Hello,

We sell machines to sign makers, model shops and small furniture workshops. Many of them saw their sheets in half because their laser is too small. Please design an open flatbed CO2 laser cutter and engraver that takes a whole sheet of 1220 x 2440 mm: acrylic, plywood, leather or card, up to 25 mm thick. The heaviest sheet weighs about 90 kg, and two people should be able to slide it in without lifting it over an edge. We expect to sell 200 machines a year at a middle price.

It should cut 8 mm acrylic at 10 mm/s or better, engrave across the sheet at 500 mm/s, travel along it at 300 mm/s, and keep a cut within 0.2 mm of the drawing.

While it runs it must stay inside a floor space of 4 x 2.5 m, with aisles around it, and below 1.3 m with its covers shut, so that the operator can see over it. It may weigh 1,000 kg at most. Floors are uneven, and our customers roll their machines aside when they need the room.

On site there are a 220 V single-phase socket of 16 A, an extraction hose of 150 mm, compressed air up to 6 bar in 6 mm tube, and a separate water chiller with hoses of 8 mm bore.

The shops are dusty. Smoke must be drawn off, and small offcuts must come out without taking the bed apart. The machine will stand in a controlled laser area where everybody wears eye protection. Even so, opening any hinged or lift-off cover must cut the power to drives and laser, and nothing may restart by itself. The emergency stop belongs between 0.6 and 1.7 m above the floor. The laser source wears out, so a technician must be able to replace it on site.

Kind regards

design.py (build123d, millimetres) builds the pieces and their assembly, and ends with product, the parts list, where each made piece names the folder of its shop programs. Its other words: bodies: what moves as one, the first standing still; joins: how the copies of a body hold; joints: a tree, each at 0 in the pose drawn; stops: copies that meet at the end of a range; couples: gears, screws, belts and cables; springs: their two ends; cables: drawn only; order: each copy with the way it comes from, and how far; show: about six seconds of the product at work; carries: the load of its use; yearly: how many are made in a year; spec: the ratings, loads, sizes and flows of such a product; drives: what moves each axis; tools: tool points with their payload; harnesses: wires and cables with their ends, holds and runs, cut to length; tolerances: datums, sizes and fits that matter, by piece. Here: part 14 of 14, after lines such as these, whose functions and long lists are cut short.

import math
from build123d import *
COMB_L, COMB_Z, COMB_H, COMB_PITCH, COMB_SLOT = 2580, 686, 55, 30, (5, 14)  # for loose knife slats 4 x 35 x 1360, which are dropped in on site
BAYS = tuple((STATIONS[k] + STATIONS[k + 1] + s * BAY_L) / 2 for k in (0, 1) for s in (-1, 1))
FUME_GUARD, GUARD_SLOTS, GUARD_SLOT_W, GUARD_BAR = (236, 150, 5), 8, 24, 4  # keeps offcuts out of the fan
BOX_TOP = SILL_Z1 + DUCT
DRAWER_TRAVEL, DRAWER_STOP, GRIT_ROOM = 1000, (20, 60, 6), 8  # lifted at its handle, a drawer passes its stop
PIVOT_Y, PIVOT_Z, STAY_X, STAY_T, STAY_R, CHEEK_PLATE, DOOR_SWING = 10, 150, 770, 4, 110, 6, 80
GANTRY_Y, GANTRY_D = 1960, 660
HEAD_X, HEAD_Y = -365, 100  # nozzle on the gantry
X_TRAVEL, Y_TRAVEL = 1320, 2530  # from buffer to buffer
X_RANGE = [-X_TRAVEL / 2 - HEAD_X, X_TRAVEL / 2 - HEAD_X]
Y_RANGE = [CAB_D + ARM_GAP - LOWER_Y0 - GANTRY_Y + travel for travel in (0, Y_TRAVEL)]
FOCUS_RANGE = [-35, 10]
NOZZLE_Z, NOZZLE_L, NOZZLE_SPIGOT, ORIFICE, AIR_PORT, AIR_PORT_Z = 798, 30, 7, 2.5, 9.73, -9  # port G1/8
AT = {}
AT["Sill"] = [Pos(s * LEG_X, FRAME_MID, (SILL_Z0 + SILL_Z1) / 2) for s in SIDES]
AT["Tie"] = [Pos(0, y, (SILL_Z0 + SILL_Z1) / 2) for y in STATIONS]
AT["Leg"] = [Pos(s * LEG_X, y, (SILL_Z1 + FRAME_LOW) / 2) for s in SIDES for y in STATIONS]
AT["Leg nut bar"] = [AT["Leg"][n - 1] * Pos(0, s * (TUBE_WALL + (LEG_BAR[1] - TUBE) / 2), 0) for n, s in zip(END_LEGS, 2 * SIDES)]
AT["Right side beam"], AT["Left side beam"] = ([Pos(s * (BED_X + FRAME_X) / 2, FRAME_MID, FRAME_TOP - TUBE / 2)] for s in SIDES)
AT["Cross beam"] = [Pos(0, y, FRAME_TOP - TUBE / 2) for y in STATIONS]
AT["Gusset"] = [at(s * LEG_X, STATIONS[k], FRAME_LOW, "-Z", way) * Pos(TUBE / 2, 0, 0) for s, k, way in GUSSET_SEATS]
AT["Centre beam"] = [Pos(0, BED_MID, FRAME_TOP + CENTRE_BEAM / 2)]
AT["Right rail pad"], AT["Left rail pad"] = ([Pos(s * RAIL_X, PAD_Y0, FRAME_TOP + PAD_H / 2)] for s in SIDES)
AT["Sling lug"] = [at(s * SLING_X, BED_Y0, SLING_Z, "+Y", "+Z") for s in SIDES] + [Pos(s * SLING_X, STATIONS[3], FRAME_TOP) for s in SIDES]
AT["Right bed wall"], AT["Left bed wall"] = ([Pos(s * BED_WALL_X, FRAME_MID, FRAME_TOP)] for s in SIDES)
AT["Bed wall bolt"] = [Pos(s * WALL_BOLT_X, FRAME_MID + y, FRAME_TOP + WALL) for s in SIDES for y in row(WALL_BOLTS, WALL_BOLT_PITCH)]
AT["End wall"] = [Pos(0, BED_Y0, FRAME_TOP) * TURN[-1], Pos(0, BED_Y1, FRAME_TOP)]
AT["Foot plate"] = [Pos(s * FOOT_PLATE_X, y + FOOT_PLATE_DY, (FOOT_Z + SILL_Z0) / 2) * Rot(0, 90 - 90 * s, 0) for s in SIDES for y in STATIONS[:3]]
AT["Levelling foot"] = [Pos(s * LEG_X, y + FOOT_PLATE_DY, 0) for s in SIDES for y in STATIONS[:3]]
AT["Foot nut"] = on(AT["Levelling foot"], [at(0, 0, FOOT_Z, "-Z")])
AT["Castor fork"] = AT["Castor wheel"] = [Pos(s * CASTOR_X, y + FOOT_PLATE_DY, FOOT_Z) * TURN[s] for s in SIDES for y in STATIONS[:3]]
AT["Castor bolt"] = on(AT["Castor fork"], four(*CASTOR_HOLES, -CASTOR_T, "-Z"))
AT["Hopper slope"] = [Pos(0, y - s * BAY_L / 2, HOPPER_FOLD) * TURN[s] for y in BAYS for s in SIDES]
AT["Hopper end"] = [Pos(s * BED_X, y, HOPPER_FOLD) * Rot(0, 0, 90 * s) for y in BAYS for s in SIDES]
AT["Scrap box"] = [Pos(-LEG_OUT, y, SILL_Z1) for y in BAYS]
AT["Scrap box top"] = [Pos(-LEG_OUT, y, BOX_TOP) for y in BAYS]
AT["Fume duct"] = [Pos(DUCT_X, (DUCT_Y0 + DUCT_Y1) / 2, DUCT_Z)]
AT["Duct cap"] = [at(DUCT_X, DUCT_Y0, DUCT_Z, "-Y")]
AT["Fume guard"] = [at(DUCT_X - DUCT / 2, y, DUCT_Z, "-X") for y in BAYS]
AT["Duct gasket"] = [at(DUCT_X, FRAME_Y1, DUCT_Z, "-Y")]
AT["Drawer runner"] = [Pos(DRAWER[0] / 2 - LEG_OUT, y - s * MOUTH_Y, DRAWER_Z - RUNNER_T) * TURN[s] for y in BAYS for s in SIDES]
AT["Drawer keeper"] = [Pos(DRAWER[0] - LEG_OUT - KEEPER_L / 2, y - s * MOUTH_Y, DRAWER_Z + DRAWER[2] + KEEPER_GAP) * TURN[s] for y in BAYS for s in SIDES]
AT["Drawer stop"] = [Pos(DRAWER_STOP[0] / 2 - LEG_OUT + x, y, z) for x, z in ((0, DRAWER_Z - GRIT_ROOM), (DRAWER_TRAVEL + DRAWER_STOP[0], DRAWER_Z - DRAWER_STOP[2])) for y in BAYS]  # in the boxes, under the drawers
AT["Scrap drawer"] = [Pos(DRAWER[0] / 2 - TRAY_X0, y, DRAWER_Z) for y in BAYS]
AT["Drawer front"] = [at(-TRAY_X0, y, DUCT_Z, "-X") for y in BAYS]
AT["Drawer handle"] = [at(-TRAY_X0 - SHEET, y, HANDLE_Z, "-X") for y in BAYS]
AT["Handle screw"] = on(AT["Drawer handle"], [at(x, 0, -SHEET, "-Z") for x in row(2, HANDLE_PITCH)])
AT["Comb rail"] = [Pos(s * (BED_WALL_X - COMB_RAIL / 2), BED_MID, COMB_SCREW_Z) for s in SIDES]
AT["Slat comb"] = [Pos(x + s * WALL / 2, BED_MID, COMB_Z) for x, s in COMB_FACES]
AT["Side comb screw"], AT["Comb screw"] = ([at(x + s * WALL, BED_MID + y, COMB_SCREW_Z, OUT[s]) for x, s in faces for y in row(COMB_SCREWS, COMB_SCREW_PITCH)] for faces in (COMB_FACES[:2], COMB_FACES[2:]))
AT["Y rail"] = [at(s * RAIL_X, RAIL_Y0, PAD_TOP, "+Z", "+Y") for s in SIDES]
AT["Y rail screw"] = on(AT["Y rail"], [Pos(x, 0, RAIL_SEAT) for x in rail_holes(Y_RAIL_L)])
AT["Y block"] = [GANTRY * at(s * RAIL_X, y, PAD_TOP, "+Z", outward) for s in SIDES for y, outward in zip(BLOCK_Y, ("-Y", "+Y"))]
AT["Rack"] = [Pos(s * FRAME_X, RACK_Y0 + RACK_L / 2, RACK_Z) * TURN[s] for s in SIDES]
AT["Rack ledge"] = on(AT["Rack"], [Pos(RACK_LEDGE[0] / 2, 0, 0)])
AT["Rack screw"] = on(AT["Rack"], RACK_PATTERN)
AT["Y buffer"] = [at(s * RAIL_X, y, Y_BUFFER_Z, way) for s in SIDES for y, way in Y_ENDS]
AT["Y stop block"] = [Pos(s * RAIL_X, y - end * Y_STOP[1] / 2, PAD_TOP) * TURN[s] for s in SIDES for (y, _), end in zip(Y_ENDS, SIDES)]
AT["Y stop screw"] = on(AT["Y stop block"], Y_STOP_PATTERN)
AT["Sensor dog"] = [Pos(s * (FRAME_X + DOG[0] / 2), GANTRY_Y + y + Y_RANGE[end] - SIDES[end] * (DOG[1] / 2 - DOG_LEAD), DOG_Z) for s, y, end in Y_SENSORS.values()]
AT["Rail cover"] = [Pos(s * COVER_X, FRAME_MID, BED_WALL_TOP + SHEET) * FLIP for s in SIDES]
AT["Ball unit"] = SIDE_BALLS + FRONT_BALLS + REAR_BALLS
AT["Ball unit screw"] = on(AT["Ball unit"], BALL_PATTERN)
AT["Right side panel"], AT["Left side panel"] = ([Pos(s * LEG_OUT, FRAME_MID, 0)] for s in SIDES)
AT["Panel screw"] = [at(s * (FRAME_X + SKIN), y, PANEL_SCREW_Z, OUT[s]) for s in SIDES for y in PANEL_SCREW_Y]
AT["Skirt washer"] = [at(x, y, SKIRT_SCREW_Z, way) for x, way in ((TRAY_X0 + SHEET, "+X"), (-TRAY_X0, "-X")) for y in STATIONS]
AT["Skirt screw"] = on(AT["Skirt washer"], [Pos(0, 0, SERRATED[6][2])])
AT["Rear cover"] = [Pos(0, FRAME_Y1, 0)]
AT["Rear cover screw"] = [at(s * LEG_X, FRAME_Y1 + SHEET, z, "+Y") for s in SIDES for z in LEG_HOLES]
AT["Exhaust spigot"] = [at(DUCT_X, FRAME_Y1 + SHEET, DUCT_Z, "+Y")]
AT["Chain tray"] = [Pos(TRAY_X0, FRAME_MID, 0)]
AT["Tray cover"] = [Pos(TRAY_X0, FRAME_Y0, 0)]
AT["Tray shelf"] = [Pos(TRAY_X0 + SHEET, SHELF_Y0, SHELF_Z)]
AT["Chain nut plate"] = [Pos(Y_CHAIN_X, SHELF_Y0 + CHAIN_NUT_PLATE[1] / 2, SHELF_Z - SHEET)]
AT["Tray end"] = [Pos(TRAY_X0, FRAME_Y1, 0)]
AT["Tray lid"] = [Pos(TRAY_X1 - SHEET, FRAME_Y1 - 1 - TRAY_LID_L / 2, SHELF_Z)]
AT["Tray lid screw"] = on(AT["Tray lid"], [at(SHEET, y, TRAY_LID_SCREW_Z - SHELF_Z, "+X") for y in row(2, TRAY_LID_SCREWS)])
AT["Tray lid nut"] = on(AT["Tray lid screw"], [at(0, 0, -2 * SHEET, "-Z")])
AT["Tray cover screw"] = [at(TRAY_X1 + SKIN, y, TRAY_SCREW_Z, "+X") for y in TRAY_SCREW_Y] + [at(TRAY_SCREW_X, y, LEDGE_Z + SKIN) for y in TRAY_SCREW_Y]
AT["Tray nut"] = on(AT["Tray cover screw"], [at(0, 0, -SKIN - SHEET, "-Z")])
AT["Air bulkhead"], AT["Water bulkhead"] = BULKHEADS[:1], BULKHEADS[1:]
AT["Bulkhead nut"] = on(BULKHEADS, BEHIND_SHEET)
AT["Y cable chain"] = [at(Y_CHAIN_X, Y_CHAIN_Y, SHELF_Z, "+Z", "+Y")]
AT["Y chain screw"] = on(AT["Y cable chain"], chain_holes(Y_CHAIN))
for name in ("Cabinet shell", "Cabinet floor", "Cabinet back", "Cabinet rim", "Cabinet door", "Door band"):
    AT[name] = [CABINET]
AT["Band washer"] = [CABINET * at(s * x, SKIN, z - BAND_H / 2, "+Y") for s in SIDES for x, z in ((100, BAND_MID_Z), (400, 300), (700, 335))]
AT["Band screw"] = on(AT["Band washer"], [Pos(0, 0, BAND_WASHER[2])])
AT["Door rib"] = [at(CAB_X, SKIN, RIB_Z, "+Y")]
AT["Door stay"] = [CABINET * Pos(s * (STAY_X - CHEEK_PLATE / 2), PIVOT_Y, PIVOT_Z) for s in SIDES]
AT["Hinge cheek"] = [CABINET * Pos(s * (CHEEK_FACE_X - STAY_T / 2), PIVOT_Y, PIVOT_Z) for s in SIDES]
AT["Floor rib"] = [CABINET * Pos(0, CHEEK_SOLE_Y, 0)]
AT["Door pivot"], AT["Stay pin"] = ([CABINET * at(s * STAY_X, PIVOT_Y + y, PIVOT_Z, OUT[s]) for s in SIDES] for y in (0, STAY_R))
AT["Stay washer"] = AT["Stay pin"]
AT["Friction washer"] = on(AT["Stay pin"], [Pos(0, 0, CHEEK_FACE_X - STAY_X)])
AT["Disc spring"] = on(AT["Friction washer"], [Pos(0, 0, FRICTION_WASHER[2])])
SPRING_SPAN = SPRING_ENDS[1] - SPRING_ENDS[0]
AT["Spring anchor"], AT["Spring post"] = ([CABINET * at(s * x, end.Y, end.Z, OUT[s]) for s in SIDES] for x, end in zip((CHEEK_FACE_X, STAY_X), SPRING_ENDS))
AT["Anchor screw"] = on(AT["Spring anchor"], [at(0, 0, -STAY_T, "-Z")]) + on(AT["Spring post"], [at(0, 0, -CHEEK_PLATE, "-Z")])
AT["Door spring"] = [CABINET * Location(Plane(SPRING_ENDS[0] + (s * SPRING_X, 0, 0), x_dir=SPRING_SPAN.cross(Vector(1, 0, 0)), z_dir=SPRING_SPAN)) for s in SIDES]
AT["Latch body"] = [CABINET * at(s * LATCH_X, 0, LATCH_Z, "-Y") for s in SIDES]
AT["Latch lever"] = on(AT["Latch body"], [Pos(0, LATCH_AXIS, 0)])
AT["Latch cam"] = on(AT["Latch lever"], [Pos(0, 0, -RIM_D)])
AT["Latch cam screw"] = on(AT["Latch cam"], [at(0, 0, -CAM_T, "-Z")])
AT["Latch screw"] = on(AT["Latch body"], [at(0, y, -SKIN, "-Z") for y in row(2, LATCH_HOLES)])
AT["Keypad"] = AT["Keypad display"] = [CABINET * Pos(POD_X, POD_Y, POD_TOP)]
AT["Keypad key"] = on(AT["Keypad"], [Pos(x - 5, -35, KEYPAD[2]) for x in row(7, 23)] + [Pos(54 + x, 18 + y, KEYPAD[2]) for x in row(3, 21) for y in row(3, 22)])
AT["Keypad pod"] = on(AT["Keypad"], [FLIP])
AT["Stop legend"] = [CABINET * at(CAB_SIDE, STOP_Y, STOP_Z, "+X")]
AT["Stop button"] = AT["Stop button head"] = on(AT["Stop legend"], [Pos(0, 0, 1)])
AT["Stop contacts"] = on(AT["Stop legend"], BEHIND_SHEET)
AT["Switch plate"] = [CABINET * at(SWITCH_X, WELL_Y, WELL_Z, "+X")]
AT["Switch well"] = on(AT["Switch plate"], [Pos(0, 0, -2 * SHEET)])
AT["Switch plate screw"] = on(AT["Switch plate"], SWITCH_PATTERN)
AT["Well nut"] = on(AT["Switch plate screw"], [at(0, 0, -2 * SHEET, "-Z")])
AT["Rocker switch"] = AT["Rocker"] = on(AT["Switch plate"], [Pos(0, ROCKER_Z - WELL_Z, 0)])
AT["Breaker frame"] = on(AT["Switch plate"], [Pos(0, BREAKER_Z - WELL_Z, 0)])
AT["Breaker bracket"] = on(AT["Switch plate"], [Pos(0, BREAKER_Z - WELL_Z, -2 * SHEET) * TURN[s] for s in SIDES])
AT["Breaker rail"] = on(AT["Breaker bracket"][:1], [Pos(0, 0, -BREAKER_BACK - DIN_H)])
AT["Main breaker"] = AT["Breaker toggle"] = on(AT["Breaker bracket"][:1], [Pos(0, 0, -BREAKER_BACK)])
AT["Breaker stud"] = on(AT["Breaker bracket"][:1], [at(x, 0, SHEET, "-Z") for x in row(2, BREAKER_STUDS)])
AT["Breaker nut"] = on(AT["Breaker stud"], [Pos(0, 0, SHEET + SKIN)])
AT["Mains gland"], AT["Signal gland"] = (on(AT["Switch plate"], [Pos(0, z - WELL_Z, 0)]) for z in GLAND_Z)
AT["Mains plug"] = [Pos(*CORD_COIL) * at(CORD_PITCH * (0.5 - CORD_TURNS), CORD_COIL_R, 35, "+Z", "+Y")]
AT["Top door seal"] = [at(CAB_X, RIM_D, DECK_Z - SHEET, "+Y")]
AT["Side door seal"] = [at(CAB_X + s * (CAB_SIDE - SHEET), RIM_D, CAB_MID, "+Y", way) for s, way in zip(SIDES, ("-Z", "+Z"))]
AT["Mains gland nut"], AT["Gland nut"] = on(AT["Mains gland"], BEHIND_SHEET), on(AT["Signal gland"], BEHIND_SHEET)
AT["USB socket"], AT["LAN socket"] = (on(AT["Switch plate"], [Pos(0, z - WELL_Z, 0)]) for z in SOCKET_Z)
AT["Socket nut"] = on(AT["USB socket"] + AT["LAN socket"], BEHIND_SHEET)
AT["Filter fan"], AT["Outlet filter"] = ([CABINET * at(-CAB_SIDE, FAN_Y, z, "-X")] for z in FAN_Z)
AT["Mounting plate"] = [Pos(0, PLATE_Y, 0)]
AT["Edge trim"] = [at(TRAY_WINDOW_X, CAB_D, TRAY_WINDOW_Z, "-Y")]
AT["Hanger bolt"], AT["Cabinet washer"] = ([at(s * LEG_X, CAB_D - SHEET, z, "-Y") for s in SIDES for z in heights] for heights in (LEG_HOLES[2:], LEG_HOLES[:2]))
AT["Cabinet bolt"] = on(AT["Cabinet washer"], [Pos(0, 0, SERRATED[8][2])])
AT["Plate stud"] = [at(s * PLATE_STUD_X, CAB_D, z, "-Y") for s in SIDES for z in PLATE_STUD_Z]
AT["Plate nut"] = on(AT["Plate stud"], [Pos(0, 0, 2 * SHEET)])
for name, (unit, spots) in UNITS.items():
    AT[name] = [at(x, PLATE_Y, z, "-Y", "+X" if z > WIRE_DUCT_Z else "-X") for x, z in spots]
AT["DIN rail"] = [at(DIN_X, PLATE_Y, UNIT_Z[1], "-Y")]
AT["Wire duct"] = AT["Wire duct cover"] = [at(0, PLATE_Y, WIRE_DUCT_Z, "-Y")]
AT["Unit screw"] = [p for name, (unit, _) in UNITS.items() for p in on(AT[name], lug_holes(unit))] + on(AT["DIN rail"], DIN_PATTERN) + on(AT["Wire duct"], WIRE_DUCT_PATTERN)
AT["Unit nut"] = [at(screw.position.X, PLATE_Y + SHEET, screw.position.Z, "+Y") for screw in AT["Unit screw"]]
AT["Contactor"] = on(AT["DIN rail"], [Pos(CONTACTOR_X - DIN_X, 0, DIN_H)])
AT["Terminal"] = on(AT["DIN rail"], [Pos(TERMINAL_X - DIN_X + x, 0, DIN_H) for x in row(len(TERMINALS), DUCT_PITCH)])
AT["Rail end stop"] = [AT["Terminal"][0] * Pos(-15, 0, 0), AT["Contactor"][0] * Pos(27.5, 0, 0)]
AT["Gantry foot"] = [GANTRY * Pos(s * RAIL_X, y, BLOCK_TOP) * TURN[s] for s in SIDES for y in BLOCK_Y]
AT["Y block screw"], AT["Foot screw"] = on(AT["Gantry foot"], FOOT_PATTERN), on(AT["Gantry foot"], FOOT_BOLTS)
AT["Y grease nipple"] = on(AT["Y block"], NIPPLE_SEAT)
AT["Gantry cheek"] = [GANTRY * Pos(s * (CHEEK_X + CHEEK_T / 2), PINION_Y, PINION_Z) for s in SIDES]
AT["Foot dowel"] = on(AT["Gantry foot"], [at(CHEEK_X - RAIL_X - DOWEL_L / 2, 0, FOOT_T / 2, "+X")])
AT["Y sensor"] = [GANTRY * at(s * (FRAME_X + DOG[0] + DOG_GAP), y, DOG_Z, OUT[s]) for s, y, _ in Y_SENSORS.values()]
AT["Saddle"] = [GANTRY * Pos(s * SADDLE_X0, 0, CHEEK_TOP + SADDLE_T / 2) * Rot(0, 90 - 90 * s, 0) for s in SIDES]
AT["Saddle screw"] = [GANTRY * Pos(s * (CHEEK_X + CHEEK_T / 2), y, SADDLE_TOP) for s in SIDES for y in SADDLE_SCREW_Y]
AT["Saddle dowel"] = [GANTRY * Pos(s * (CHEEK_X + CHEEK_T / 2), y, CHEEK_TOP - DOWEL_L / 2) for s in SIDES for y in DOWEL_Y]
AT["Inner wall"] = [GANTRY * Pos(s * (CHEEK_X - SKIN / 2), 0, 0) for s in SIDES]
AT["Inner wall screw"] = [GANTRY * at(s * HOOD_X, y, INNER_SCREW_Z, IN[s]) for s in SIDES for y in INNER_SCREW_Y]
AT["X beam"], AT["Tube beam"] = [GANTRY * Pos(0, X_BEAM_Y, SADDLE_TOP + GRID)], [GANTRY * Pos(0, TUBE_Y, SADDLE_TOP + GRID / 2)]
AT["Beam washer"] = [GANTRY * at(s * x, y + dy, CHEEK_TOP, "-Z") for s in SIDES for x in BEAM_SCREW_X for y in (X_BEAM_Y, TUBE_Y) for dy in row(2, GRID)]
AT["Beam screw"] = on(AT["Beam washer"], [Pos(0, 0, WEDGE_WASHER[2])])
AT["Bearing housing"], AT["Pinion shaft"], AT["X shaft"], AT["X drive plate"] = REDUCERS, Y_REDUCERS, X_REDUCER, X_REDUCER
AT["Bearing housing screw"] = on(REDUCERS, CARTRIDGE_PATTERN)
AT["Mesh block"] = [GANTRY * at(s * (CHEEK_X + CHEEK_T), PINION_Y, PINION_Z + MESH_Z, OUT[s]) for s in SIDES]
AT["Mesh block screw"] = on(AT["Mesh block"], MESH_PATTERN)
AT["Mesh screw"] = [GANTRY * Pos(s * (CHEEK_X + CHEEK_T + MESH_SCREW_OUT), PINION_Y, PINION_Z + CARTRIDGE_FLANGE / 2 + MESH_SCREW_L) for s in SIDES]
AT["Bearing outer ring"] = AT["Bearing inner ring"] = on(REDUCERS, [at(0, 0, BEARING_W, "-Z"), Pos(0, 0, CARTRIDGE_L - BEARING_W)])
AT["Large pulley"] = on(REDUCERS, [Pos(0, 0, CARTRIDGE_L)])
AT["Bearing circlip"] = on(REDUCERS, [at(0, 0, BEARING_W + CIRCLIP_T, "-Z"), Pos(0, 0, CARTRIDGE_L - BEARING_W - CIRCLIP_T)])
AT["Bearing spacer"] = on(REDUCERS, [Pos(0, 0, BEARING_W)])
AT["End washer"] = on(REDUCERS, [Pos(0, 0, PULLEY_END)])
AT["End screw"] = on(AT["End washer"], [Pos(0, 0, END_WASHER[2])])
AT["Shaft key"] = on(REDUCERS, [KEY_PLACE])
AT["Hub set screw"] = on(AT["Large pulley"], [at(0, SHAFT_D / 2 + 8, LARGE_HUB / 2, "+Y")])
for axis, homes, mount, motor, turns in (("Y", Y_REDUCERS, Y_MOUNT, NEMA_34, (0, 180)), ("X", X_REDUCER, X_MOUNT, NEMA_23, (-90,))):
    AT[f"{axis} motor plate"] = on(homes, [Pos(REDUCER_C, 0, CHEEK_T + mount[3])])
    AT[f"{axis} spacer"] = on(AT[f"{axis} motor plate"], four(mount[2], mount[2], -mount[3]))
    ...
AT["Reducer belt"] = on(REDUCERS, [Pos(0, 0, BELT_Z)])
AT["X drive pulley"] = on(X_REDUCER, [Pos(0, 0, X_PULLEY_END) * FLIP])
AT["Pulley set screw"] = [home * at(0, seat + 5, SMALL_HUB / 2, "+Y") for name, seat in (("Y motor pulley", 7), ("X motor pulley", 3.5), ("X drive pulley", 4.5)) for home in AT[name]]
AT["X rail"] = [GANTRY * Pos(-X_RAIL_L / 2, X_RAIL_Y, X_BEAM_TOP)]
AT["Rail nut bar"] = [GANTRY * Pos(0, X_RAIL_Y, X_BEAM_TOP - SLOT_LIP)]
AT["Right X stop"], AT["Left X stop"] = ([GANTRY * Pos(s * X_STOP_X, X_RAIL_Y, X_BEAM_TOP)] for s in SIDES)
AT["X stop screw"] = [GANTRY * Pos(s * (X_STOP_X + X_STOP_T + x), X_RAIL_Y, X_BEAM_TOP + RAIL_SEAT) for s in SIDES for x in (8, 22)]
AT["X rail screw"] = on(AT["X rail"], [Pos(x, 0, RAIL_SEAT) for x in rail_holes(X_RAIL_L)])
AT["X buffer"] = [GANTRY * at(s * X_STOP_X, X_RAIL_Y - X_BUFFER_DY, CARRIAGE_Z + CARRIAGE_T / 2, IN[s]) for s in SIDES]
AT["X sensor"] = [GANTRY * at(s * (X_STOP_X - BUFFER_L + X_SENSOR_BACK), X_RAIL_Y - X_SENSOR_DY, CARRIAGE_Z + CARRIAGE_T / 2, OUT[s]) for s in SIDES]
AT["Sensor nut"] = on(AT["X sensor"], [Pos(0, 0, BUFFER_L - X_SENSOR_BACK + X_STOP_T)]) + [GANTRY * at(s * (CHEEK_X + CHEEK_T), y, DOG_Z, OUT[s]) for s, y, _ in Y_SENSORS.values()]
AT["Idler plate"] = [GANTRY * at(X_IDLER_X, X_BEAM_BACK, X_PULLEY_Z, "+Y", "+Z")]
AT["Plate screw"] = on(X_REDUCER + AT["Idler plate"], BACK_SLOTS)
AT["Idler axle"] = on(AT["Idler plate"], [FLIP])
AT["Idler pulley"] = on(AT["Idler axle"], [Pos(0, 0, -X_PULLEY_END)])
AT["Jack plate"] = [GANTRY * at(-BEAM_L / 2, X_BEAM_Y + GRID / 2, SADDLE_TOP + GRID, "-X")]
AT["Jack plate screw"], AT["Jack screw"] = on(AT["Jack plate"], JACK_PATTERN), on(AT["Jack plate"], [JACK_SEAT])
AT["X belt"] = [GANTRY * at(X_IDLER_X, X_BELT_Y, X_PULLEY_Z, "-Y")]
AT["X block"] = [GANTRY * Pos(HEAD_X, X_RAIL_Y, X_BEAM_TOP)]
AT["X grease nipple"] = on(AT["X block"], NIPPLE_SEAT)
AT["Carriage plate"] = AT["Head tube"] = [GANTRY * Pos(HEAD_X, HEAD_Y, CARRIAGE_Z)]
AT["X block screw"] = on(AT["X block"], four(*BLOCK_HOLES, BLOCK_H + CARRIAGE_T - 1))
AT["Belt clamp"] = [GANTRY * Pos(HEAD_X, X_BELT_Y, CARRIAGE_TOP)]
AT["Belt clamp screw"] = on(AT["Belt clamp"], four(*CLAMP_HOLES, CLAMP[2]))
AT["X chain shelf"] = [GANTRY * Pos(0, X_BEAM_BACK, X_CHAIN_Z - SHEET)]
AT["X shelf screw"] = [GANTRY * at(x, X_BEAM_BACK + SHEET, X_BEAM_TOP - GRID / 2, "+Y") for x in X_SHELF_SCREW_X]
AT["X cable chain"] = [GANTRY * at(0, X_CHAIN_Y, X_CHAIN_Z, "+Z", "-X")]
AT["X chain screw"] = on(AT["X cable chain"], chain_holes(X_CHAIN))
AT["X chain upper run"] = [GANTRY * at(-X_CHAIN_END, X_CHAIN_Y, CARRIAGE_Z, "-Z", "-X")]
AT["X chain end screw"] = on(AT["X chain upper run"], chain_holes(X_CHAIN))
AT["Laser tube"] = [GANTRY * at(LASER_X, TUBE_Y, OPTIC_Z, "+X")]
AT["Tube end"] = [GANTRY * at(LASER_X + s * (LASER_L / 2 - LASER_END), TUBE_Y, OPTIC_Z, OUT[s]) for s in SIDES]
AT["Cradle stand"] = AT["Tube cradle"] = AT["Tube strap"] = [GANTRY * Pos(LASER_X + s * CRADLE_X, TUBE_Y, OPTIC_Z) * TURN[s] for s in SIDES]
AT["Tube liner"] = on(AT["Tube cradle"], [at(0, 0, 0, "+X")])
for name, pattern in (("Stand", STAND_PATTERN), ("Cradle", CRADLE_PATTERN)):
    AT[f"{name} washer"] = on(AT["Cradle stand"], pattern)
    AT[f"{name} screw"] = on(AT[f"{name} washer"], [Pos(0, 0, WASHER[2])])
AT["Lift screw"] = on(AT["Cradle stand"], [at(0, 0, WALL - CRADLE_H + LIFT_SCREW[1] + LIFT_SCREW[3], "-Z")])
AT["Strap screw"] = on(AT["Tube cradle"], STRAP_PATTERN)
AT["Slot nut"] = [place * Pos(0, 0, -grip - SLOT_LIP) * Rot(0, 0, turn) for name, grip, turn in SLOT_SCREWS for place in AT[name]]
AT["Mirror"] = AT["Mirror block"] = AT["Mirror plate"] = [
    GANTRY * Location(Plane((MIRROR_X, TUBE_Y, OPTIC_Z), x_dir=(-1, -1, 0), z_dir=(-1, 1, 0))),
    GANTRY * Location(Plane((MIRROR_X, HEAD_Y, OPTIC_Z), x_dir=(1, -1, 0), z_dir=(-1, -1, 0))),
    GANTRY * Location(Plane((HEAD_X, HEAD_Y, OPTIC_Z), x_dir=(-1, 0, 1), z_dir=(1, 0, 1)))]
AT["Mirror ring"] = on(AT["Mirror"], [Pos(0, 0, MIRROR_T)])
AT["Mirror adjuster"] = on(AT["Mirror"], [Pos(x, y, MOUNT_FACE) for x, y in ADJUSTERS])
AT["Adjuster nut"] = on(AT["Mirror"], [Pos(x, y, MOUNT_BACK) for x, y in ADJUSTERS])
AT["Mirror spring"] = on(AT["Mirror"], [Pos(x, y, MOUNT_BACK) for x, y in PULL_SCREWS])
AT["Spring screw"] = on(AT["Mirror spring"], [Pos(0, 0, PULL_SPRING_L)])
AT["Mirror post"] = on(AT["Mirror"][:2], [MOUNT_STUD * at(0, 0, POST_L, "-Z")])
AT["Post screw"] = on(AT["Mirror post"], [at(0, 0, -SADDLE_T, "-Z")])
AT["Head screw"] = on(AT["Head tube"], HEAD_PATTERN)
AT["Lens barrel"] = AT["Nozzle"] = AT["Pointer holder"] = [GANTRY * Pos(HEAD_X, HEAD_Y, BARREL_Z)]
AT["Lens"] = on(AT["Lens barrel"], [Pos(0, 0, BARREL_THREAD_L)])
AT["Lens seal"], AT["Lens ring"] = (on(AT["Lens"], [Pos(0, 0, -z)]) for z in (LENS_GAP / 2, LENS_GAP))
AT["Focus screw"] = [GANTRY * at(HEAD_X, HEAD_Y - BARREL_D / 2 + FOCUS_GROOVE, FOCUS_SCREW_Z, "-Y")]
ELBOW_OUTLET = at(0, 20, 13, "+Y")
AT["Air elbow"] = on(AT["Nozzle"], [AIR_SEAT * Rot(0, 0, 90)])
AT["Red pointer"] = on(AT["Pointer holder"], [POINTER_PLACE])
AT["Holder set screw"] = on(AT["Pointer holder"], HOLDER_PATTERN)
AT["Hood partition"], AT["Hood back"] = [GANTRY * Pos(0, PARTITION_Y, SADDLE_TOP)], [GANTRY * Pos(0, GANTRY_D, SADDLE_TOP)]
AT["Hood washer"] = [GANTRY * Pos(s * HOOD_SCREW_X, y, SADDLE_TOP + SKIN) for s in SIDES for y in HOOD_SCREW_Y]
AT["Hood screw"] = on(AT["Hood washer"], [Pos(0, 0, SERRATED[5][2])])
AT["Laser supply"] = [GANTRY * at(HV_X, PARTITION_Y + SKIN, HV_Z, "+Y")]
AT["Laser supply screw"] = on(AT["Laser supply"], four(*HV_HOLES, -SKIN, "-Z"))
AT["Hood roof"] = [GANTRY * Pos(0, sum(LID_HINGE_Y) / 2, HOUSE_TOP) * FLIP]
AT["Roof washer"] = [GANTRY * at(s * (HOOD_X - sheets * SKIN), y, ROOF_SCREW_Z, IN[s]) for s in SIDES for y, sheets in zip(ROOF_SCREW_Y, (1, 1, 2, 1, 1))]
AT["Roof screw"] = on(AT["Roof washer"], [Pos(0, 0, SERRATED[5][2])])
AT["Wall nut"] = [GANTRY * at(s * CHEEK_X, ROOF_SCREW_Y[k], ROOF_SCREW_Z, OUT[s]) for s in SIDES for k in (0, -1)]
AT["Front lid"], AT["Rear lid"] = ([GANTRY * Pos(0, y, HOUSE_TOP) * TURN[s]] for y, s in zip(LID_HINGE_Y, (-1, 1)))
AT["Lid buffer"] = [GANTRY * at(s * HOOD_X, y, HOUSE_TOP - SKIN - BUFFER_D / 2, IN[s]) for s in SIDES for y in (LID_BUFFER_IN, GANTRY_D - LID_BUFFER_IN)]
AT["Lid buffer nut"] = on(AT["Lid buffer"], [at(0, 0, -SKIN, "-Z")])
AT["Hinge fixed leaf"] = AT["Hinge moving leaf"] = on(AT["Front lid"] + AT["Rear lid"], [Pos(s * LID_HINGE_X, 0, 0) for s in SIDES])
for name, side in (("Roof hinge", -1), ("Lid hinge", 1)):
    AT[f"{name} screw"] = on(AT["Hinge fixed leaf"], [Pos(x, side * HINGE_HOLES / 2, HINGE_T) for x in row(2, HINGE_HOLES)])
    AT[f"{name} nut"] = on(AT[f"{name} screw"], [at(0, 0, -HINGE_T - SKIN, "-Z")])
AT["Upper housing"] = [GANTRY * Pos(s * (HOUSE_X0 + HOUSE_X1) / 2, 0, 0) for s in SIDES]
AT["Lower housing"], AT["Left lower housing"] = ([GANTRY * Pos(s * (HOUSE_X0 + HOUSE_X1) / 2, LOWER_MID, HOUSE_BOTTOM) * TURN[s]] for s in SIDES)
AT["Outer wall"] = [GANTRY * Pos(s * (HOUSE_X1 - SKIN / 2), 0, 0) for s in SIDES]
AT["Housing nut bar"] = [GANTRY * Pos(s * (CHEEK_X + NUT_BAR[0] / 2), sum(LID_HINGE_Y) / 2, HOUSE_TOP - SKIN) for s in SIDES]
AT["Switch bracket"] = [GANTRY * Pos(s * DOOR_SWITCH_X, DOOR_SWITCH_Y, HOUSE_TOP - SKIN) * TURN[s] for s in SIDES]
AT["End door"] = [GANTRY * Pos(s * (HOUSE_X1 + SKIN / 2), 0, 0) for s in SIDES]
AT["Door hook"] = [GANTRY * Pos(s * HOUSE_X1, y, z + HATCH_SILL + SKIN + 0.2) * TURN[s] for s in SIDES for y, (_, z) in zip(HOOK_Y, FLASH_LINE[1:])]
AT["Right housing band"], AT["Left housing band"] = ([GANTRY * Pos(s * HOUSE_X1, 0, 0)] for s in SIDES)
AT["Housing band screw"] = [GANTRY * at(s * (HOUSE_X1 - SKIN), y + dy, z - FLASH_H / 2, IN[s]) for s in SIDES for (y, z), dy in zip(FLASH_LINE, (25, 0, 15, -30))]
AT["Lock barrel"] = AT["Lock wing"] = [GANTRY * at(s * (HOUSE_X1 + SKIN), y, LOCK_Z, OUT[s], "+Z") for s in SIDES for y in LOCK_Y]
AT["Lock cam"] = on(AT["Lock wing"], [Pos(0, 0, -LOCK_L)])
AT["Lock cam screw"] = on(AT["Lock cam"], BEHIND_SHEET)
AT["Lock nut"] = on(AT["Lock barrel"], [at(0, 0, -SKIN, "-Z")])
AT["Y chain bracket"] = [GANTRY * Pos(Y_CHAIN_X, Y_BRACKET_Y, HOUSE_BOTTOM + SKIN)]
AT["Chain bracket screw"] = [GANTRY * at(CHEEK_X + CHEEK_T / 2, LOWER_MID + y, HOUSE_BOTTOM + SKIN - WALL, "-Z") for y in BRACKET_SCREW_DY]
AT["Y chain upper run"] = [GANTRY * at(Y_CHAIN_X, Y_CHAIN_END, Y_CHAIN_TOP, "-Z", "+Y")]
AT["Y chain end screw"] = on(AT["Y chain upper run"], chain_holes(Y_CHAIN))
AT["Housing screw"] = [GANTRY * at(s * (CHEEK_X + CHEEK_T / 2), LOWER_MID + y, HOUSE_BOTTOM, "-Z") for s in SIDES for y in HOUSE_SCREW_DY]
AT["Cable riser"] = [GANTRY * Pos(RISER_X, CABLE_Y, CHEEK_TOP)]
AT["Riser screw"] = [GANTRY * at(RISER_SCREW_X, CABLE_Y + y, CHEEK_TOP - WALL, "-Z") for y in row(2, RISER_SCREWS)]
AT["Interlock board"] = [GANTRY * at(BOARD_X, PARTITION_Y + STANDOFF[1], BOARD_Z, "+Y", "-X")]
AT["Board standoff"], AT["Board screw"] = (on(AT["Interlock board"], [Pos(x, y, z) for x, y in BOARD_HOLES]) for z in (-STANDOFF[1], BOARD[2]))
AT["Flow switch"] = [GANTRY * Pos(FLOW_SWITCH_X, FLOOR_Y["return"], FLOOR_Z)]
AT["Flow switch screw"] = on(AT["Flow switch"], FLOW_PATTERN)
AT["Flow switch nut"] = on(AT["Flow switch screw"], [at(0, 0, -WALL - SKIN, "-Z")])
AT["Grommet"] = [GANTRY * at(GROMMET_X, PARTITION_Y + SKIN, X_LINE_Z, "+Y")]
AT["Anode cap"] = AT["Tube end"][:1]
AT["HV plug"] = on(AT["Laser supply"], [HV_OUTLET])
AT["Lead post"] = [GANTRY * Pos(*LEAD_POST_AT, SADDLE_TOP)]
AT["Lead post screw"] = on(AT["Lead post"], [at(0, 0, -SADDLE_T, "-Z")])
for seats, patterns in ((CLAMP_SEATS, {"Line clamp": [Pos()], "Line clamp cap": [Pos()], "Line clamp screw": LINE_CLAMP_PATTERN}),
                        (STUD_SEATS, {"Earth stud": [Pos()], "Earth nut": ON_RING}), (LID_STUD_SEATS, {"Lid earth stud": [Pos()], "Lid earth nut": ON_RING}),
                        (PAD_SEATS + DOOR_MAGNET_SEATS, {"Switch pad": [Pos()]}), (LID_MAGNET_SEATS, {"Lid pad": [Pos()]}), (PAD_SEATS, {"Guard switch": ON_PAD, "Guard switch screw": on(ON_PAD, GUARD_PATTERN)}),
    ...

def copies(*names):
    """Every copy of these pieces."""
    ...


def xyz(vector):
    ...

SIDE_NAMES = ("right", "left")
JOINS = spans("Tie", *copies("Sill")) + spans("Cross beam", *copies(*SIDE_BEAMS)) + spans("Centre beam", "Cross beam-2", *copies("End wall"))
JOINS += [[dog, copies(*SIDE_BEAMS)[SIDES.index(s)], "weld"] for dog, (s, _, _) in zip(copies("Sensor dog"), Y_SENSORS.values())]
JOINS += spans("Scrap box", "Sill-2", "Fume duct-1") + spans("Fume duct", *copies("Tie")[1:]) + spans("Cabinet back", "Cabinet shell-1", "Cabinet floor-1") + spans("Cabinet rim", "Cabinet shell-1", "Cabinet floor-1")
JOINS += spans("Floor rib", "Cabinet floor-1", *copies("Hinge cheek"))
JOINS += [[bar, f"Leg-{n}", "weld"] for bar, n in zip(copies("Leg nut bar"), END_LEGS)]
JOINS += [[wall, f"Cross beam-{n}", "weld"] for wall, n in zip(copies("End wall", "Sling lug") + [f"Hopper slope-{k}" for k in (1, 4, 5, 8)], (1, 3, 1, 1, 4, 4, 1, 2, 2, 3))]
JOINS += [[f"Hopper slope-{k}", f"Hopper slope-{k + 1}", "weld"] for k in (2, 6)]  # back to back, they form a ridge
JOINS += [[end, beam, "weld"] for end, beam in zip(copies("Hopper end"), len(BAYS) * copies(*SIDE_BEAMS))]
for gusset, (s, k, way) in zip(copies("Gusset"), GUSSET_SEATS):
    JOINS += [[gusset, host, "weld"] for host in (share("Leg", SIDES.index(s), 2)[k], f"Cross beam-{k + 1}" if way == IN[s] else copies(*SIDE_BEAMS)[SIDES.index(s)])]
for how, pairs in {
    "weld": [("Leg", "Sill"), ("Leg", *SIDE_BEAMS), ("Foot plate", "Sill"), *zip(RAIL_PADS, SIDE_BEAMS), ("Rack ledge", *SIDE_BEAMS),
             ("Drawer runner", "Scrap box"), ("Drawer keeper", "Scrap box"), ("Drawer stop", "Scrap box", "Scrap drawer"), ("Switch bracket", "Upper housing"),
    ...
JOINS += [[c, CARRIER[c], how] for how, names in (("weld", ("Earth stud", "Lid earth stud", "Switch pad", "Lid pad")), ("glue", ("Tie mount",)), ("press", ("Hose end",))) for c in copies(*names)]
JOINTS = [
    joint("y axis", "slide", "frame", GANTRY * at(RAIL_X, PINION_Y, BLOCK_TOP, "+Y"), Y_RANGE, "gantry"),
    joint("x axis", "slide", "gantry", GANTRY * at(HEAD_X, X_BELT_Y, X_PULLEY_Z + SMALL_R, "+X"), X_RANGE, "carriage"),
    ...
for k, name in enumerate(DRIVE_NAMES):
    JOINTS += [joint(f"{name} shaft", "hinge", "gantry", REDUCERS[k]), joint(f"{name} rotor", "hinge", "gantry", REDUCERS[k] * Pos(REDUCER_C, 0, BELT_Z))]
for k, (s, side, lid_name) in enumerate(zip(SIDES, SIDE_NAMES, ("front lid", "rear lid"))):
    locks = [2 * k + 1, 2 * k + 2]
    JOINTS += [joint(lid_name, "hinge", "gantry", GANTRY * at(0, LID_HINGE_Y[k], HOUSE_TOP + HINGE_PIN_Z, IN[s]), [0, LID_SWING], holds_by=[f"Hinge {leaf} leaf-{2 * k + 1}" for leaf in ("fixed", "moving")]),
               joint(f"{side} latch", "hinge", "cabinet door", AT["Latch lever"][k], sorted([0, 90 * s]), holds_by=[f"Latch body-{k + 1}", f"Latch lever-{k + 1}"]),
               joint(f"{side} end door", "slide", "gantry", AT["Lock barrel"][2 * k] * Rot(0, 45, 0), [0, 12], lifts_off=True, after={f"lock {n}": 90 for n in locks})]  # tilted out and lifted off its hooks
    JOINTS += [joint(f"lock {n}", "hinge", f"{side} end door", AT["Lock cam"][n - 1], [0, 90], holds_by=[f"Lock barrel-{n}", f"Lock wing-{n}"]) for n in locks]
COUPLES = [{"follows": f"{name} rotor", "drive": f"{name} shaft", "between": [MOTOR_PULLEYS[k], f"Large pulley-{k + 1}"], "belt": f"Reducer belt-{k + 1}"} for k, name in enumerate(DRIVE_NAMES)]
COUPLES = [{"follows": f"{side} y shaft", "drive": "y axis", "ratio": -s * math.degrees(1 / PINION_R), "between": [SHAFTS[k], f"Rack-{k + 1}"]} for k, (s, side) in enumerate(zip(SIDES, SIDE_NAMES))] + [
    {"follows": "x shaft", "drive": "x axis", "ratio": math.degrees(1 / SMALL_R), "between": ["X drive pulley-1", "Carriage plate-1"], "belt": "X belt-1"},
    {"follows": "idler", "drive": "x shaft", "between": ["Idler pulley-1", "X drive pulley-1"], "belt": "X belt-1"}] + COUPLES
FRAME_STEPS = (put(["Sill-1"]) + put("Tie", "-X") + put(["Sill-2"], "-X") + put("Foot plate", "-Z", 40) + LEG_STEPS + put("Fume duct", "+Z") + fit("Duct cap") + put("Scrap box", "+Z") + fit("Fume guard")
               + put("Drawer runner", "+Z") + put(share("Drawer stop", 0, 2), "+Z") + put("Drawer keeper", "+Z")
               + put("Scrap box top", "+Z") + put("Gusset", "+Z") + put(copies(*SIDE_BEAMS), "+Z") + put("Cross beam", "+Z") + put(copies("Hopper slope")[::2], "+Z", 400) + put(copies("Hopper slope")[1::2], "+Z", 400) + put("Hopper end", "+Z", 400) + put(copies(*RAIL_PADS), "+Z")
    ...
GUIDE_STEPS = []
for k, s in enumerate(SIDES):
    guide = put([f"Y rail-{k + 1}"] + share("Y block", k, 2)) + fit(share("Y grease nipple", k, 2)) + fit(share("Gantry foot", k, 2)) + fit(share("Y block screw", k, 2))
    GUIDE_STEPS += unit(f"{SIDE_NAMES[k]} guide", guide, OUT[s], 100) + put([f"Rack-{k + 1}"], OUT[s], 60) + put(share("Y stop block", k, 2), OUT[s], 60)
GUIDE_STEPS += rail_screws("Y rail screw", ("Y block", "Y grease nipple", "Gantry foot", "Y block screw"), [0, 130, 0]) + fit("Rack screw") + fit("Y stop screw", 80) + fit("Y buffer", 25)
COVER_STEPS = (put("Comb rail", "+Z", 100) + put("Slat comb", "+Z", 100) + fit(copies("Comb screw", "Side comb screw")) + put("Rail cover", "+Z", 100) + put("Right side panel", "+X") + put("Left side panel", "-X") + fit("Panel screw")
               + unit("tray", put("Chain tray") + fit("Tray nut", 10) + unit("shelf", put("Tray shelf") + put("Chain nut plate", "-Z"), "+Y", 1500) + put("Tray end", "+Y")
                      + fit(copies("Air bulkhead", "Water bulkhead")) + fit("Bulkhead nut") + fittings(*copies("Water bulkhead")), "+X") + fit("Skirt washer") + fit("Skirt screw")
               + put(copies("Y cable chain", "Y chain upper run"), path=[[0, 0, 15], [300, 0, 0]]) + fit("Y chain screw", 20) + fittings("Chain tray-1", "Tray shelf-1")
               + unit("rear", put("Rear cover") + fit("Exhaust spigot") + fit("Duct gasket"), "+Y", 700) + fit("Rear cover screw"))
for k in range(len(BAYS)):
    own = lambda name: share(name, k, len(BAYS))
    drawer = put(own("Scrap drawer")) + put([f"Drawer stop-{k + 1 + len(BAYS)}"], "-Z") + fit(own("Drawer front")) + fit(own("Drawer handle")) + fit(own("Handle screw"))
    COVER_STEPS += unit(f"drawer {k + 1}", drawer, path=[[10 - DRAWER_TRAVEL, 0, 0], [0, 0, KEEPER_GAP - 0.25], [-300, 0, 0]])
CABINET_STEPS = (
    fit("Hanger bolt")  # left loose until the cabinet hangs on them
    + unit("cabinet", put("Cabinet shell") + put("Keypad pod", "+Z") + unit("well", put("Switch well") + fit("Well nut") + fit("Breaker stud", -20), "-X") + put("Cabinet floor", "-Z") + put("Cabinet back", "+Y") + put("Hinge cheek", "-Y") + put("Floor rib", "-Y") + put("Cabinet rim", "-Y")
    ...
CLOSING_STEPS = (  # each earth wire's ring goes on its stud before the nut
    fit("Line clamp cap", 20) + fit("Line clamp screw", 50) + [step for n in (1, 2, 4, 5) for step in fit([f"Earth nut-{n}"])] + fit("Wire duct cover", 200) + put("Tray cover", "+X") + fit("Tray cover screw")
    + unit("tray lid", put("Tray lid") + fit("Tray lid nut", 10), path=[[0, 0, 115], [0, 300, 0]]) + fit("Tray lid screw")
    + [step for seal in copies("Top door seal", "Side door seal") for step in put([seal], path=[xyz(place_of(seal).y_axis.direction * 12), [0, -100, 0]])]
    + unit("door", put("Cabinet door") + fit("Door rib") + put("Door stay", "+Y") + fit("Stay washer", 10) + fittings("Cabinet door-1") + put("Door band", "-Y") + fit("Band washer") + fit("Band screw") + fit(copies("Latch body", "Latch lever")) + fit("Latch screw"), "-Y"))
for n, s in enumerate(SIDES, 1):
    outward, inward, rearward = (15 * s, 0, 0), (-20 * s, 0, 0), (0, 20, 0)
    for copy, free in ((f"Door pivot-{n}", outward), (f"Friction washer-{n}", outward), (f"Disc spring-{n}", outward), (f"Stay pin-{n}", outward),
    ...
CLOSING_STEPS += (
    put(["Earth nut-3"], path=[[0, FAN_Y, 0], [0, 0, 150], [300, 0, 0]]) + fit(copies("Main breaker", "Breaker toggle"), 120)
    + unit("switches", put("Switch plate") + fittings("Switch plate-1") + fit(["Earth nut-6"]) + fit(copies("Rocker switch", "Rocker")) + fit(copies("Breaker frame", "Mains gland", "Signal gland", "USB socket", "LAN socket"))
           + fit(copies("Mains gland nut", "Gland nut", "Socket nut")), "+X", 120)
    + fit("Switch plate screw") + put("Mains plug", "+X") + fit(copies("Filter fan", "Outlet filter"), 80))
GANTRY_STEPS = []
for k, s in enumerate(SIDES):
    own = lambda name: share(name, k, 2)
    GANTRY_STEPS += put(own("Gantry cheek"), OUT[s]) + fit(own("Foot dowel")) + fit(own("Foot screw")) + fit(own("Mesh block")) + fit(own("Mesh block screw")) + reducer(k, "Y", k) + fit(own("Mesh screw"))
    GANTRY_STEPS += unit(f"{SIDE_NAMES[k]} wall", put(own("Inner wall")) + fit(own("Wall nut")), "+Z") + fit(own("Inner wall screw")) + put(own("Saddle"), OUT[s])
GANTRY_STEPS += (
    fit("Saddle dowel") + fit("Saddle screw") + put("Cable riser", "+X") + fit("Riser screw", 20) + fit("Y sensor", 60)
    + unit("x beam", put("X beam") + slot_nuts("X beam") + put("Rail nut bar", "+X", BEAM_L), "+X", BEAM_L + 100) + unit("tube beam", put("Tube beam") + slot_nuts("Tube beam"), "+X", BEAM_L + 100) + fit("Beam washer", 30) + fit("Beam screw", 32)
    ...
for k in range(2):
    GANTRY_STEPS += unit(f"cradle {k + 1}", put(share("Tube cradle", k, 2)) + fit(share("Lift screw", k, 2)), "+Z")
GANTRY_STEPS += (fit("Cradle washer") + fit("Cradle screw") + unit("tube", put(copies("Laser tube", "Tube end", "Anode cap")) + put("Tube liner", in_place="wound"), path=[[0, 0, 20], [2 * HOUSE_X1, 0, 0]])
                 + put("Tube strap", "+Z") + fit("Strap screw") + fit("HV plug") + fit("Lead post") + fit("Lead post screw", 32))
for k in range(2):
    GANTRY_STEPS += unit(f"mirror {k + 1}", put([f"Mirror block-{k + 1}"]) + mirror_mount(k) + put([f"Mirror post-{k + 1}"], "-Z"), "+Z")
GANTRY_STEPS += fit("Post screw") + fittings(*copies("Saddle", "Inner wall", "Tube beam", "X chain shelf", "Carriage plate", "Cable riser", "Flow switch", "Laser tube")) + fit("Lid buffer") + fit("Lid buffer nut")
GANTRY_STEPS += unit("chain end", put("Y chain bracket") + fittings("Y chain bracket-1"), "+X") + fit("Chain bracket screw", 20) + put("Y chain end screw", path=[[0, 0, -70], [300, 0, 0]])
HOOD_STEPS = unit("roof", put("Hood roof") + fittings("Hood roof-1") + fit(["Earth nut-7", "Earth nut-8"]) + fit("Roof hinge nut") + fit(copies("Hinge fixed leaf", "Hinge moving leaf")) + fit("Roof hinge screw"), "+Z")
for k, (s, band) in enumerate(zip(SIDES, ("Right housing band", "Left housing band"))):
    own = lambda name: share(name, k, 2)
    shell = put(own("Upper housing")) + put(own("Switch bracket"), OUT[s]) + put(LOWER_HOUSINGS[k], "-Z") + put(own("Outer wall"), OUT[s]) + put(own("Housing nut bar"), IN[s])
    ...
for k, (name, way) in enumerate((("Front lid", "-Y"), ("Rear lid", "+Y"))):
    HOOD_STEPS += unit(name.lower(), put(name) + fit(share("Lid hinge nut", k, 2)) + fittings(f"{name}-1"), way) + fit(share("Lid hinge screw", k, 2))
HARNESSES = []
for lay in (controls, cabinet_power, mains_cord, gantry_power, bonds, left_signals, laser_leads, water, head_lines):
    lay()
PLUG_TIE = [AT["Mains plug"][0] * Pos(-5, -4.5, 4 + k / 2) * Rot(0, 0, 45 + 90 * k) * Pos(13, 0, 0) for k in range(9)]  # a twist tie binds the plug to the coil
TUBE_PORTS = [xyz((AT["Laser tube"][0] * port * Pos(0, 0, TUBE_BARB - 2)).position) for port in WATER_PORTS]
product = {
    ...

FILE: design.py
    "joins": JOINS,
    "tolerances": {"together": [["Saddle", "Gantry cheek"]]},  # each saddle is screwed to its cheek, both dowel holes are reamed through the two, and they stay a pair
    "joints": JOINTS,
    "stops": [{"joint": "y axis", "at": Y_RANGE[0], "between": ["Gantry foot-1", "Y buffer-1"]}, {"joint": "y axis", "at": Y_RANGE[1], "between": ["Gantry foot-2", "Y buffer-2"]},
              {"joint": "x axis", "at": X_RANGE[0], "between": ["Carriage plate-1", "X buffer-2"]}, {"joint": "x axis", "at": X_RANGE[1], "between": ["Carriage plate-1", "X buffer-1"]},
              {"joint": "focus", "at": FOCUS_RANGE[0], "between": ["Lens barrel-1", "Focus screw-1"]}, {"joint": "focus", "at": FOCUS_RANGE[1], "between": ["Lens barrel-1", "Carriage plate-1"]},
              {"joint": "cabinet door", "at": DOOR_SWING, "between": ["Stay pin-1", "Hinge cheek-1"]},
              *[{"joint": f"drawer {n}", "at": 0, "between": [f"Drawer front-{n}", "Left side panel-1"]} for n in range(1, len(BAYS) + 1)],
              *[{"joint": f"drawer {n}", "at": DRAWER_TRAVEL, "between": [f"Drawer stop-{n + len(BAYS)}", f"Drawer stop-{n}"]} for n in range(1, len(BAYS) + 1)],
              *[{"joint": f"{side} end door", "at": 0, "between": [f"End door-{n}", f"Outer wall-{n}"]} for n, side in enumerate(SIDE_NAMES, 1)],
              {"joint": "front lid", "at": 0, "between": ["Front lid-1", "Lid buffer-1"]}, {"joint": "rear lid", "at": 0, "between": ["Rear lid-1", "Lid buffer-2"]}],
    "couples": COUPLES,
    "springs": [{"copy": copy, "from": ["frame", xyz(place.position)], "to": ["cabinet door", xyz(place.position + SPRING_SPAN)]} for copy, place in zip(copies("Door spring"), AT["Door spring"])],
    "drives": [{"joint": "y axis", "by": ["Y motor-1", "Y motor shaft-1"], "rated": 450, "peak": 675, "speed": 400, "brake": False},
               {"joint": "x axis", "by": ["X motor-1", "X motor shaft-1"], "rated": 105, "peak": 160, "speed": 600, "brake": False}],
    "tools": [{"on": "Nozzle-1", "at": [HEAD_X, GANTRY_Y + HEAD_Y, NOZZLE_Z], "payload_kg": 0}, {"on": "Slat comb-3", "at": xyz(AT["Slat comb"][2].position + (0, 0, COMB_H)), "payload_kg": 110}],
    "carries": [{"on": copies("Slat comb"), "newtons": 1100}],
    # Mains 220 V 16 A: cord 3 x 2.5, gland, breaker C16, filter, contactor.
    # Earth: wires to studs on the cabinet, its door and switch plate, the gantry, both lids and both end doors; frame, tray, roof and housings by serrated washers; screens at both ends.
    # Motor supply, after the contactor, 48 V 12.5 A: three drivers. Y motors 5.5 A and X motor 2.8 A, each by 4 x 1.0 screened through tray and Y chain.
    # Laser supply, after the contactor, 220 V 5 A by 3 x 2.5 through the Y chain: 30 kV 32 mA to the tube's right end, return from its left.
    # Control supply, before the contactor, 24 V 4.5 A: cabinet fan and safety relay. The relay watches, on two channels each, the stop button, the cabinet door and (by 4 x 0.25
    # through the Y chain) the gantry's lids and end doors. One of its contacts feeds the contactor's coil, the other the controller with its keypad, so that a stop or an open guard
    # takes the power from drives and laser and ends the job. Nothing comes back until the rocker is pressed and let go, and only if the contactor's mirror contact shows it dropped.
    # The interlock board rides on the gantry, on a cable 12 x 0.25: it passes on two X limits, two Y homes and the Y limit, feeds the pointer, and lets the laser fire only with water flowing.
    # Water and air run from the bulkheads through the Y chain; air and the pointer's lead go on through the X chain.
    "harnesses": HARNESSES,
    "cables": [{"d": 2, "finish": "white plastic", "through": [["frame", xyz(place.position), xyz(place.y_axis.direction)] for place in PLUG_TIE]}],

    "order": FRAME_STEPS + GUIDE_STEPS + COVER_STEPS + CABINET_STEPS + GANTRY_STEPS + CLOSING_STEPS + HOOD_STEPS,
    "show": [{"move": {"focus": -20}, "seconds": 0.5}, {"move": {"y axis": -1500}, "seconds": 2}, {"move": {"x axis": 900}, "seconds": 1.5},
             {"move": {"y axis": -500, "x axis": 365}, "seconds": 1.5}, {"move": {"y axis": 0, "x axis": 0}, "seconds": 1}, {"move": {"front lid": 100, "rear lid": 100}, "seconds": 1}],
    "spec": {"size": [2103, 3482, 1143], "grams": 840000,
             "volts": 220, "watts": 1950,
             "mates": [["Right rail pad-1", "rail bed 20"], ["Left rail pad-1", "rail bed 20"], ["Y motor plate-1", "NEMA 34 mount"], ["X motor plate-1", "NEMA 23 mount"], ["Nozzle-1", "G1/8 port"]],
             "flows": [{"of": "air", "bar": 6, "in": xyz((AT["Air elbow"][0] * ELBOW_OUTLET * Pos(0, 0, -2)).position), "out": [HEAD_X, GANTRY_Y + HEAD_Y, NOZZLE_Z + 1], "bore": 2},
                       {"of": "water", "bar": 1, "in": TUBE_PORTS[0], "out": TUBE_PORTS[1], "bore": 5},
                       {"of": "air", "bar": 0, "in": [0, BAYS[0], BOX_TOP], "out": xyz((AT["Exhaust spigot"][0] * Pos(0, 0, 50)).position), "bore": GUARD_SLOT_W}],  # fume: narrowest in the guards' slots
             "work": [{"drive": "y axis", "by": "motor", "out": "y axis", "travel": Y_TRAVEL, "newtons": 300, "rated": 450},
                      {"drive": "x axis", "by": "motor", "out": "x axis", "travel": X_TRAVEL, "newtons": 40, "rated": 105}]},
}
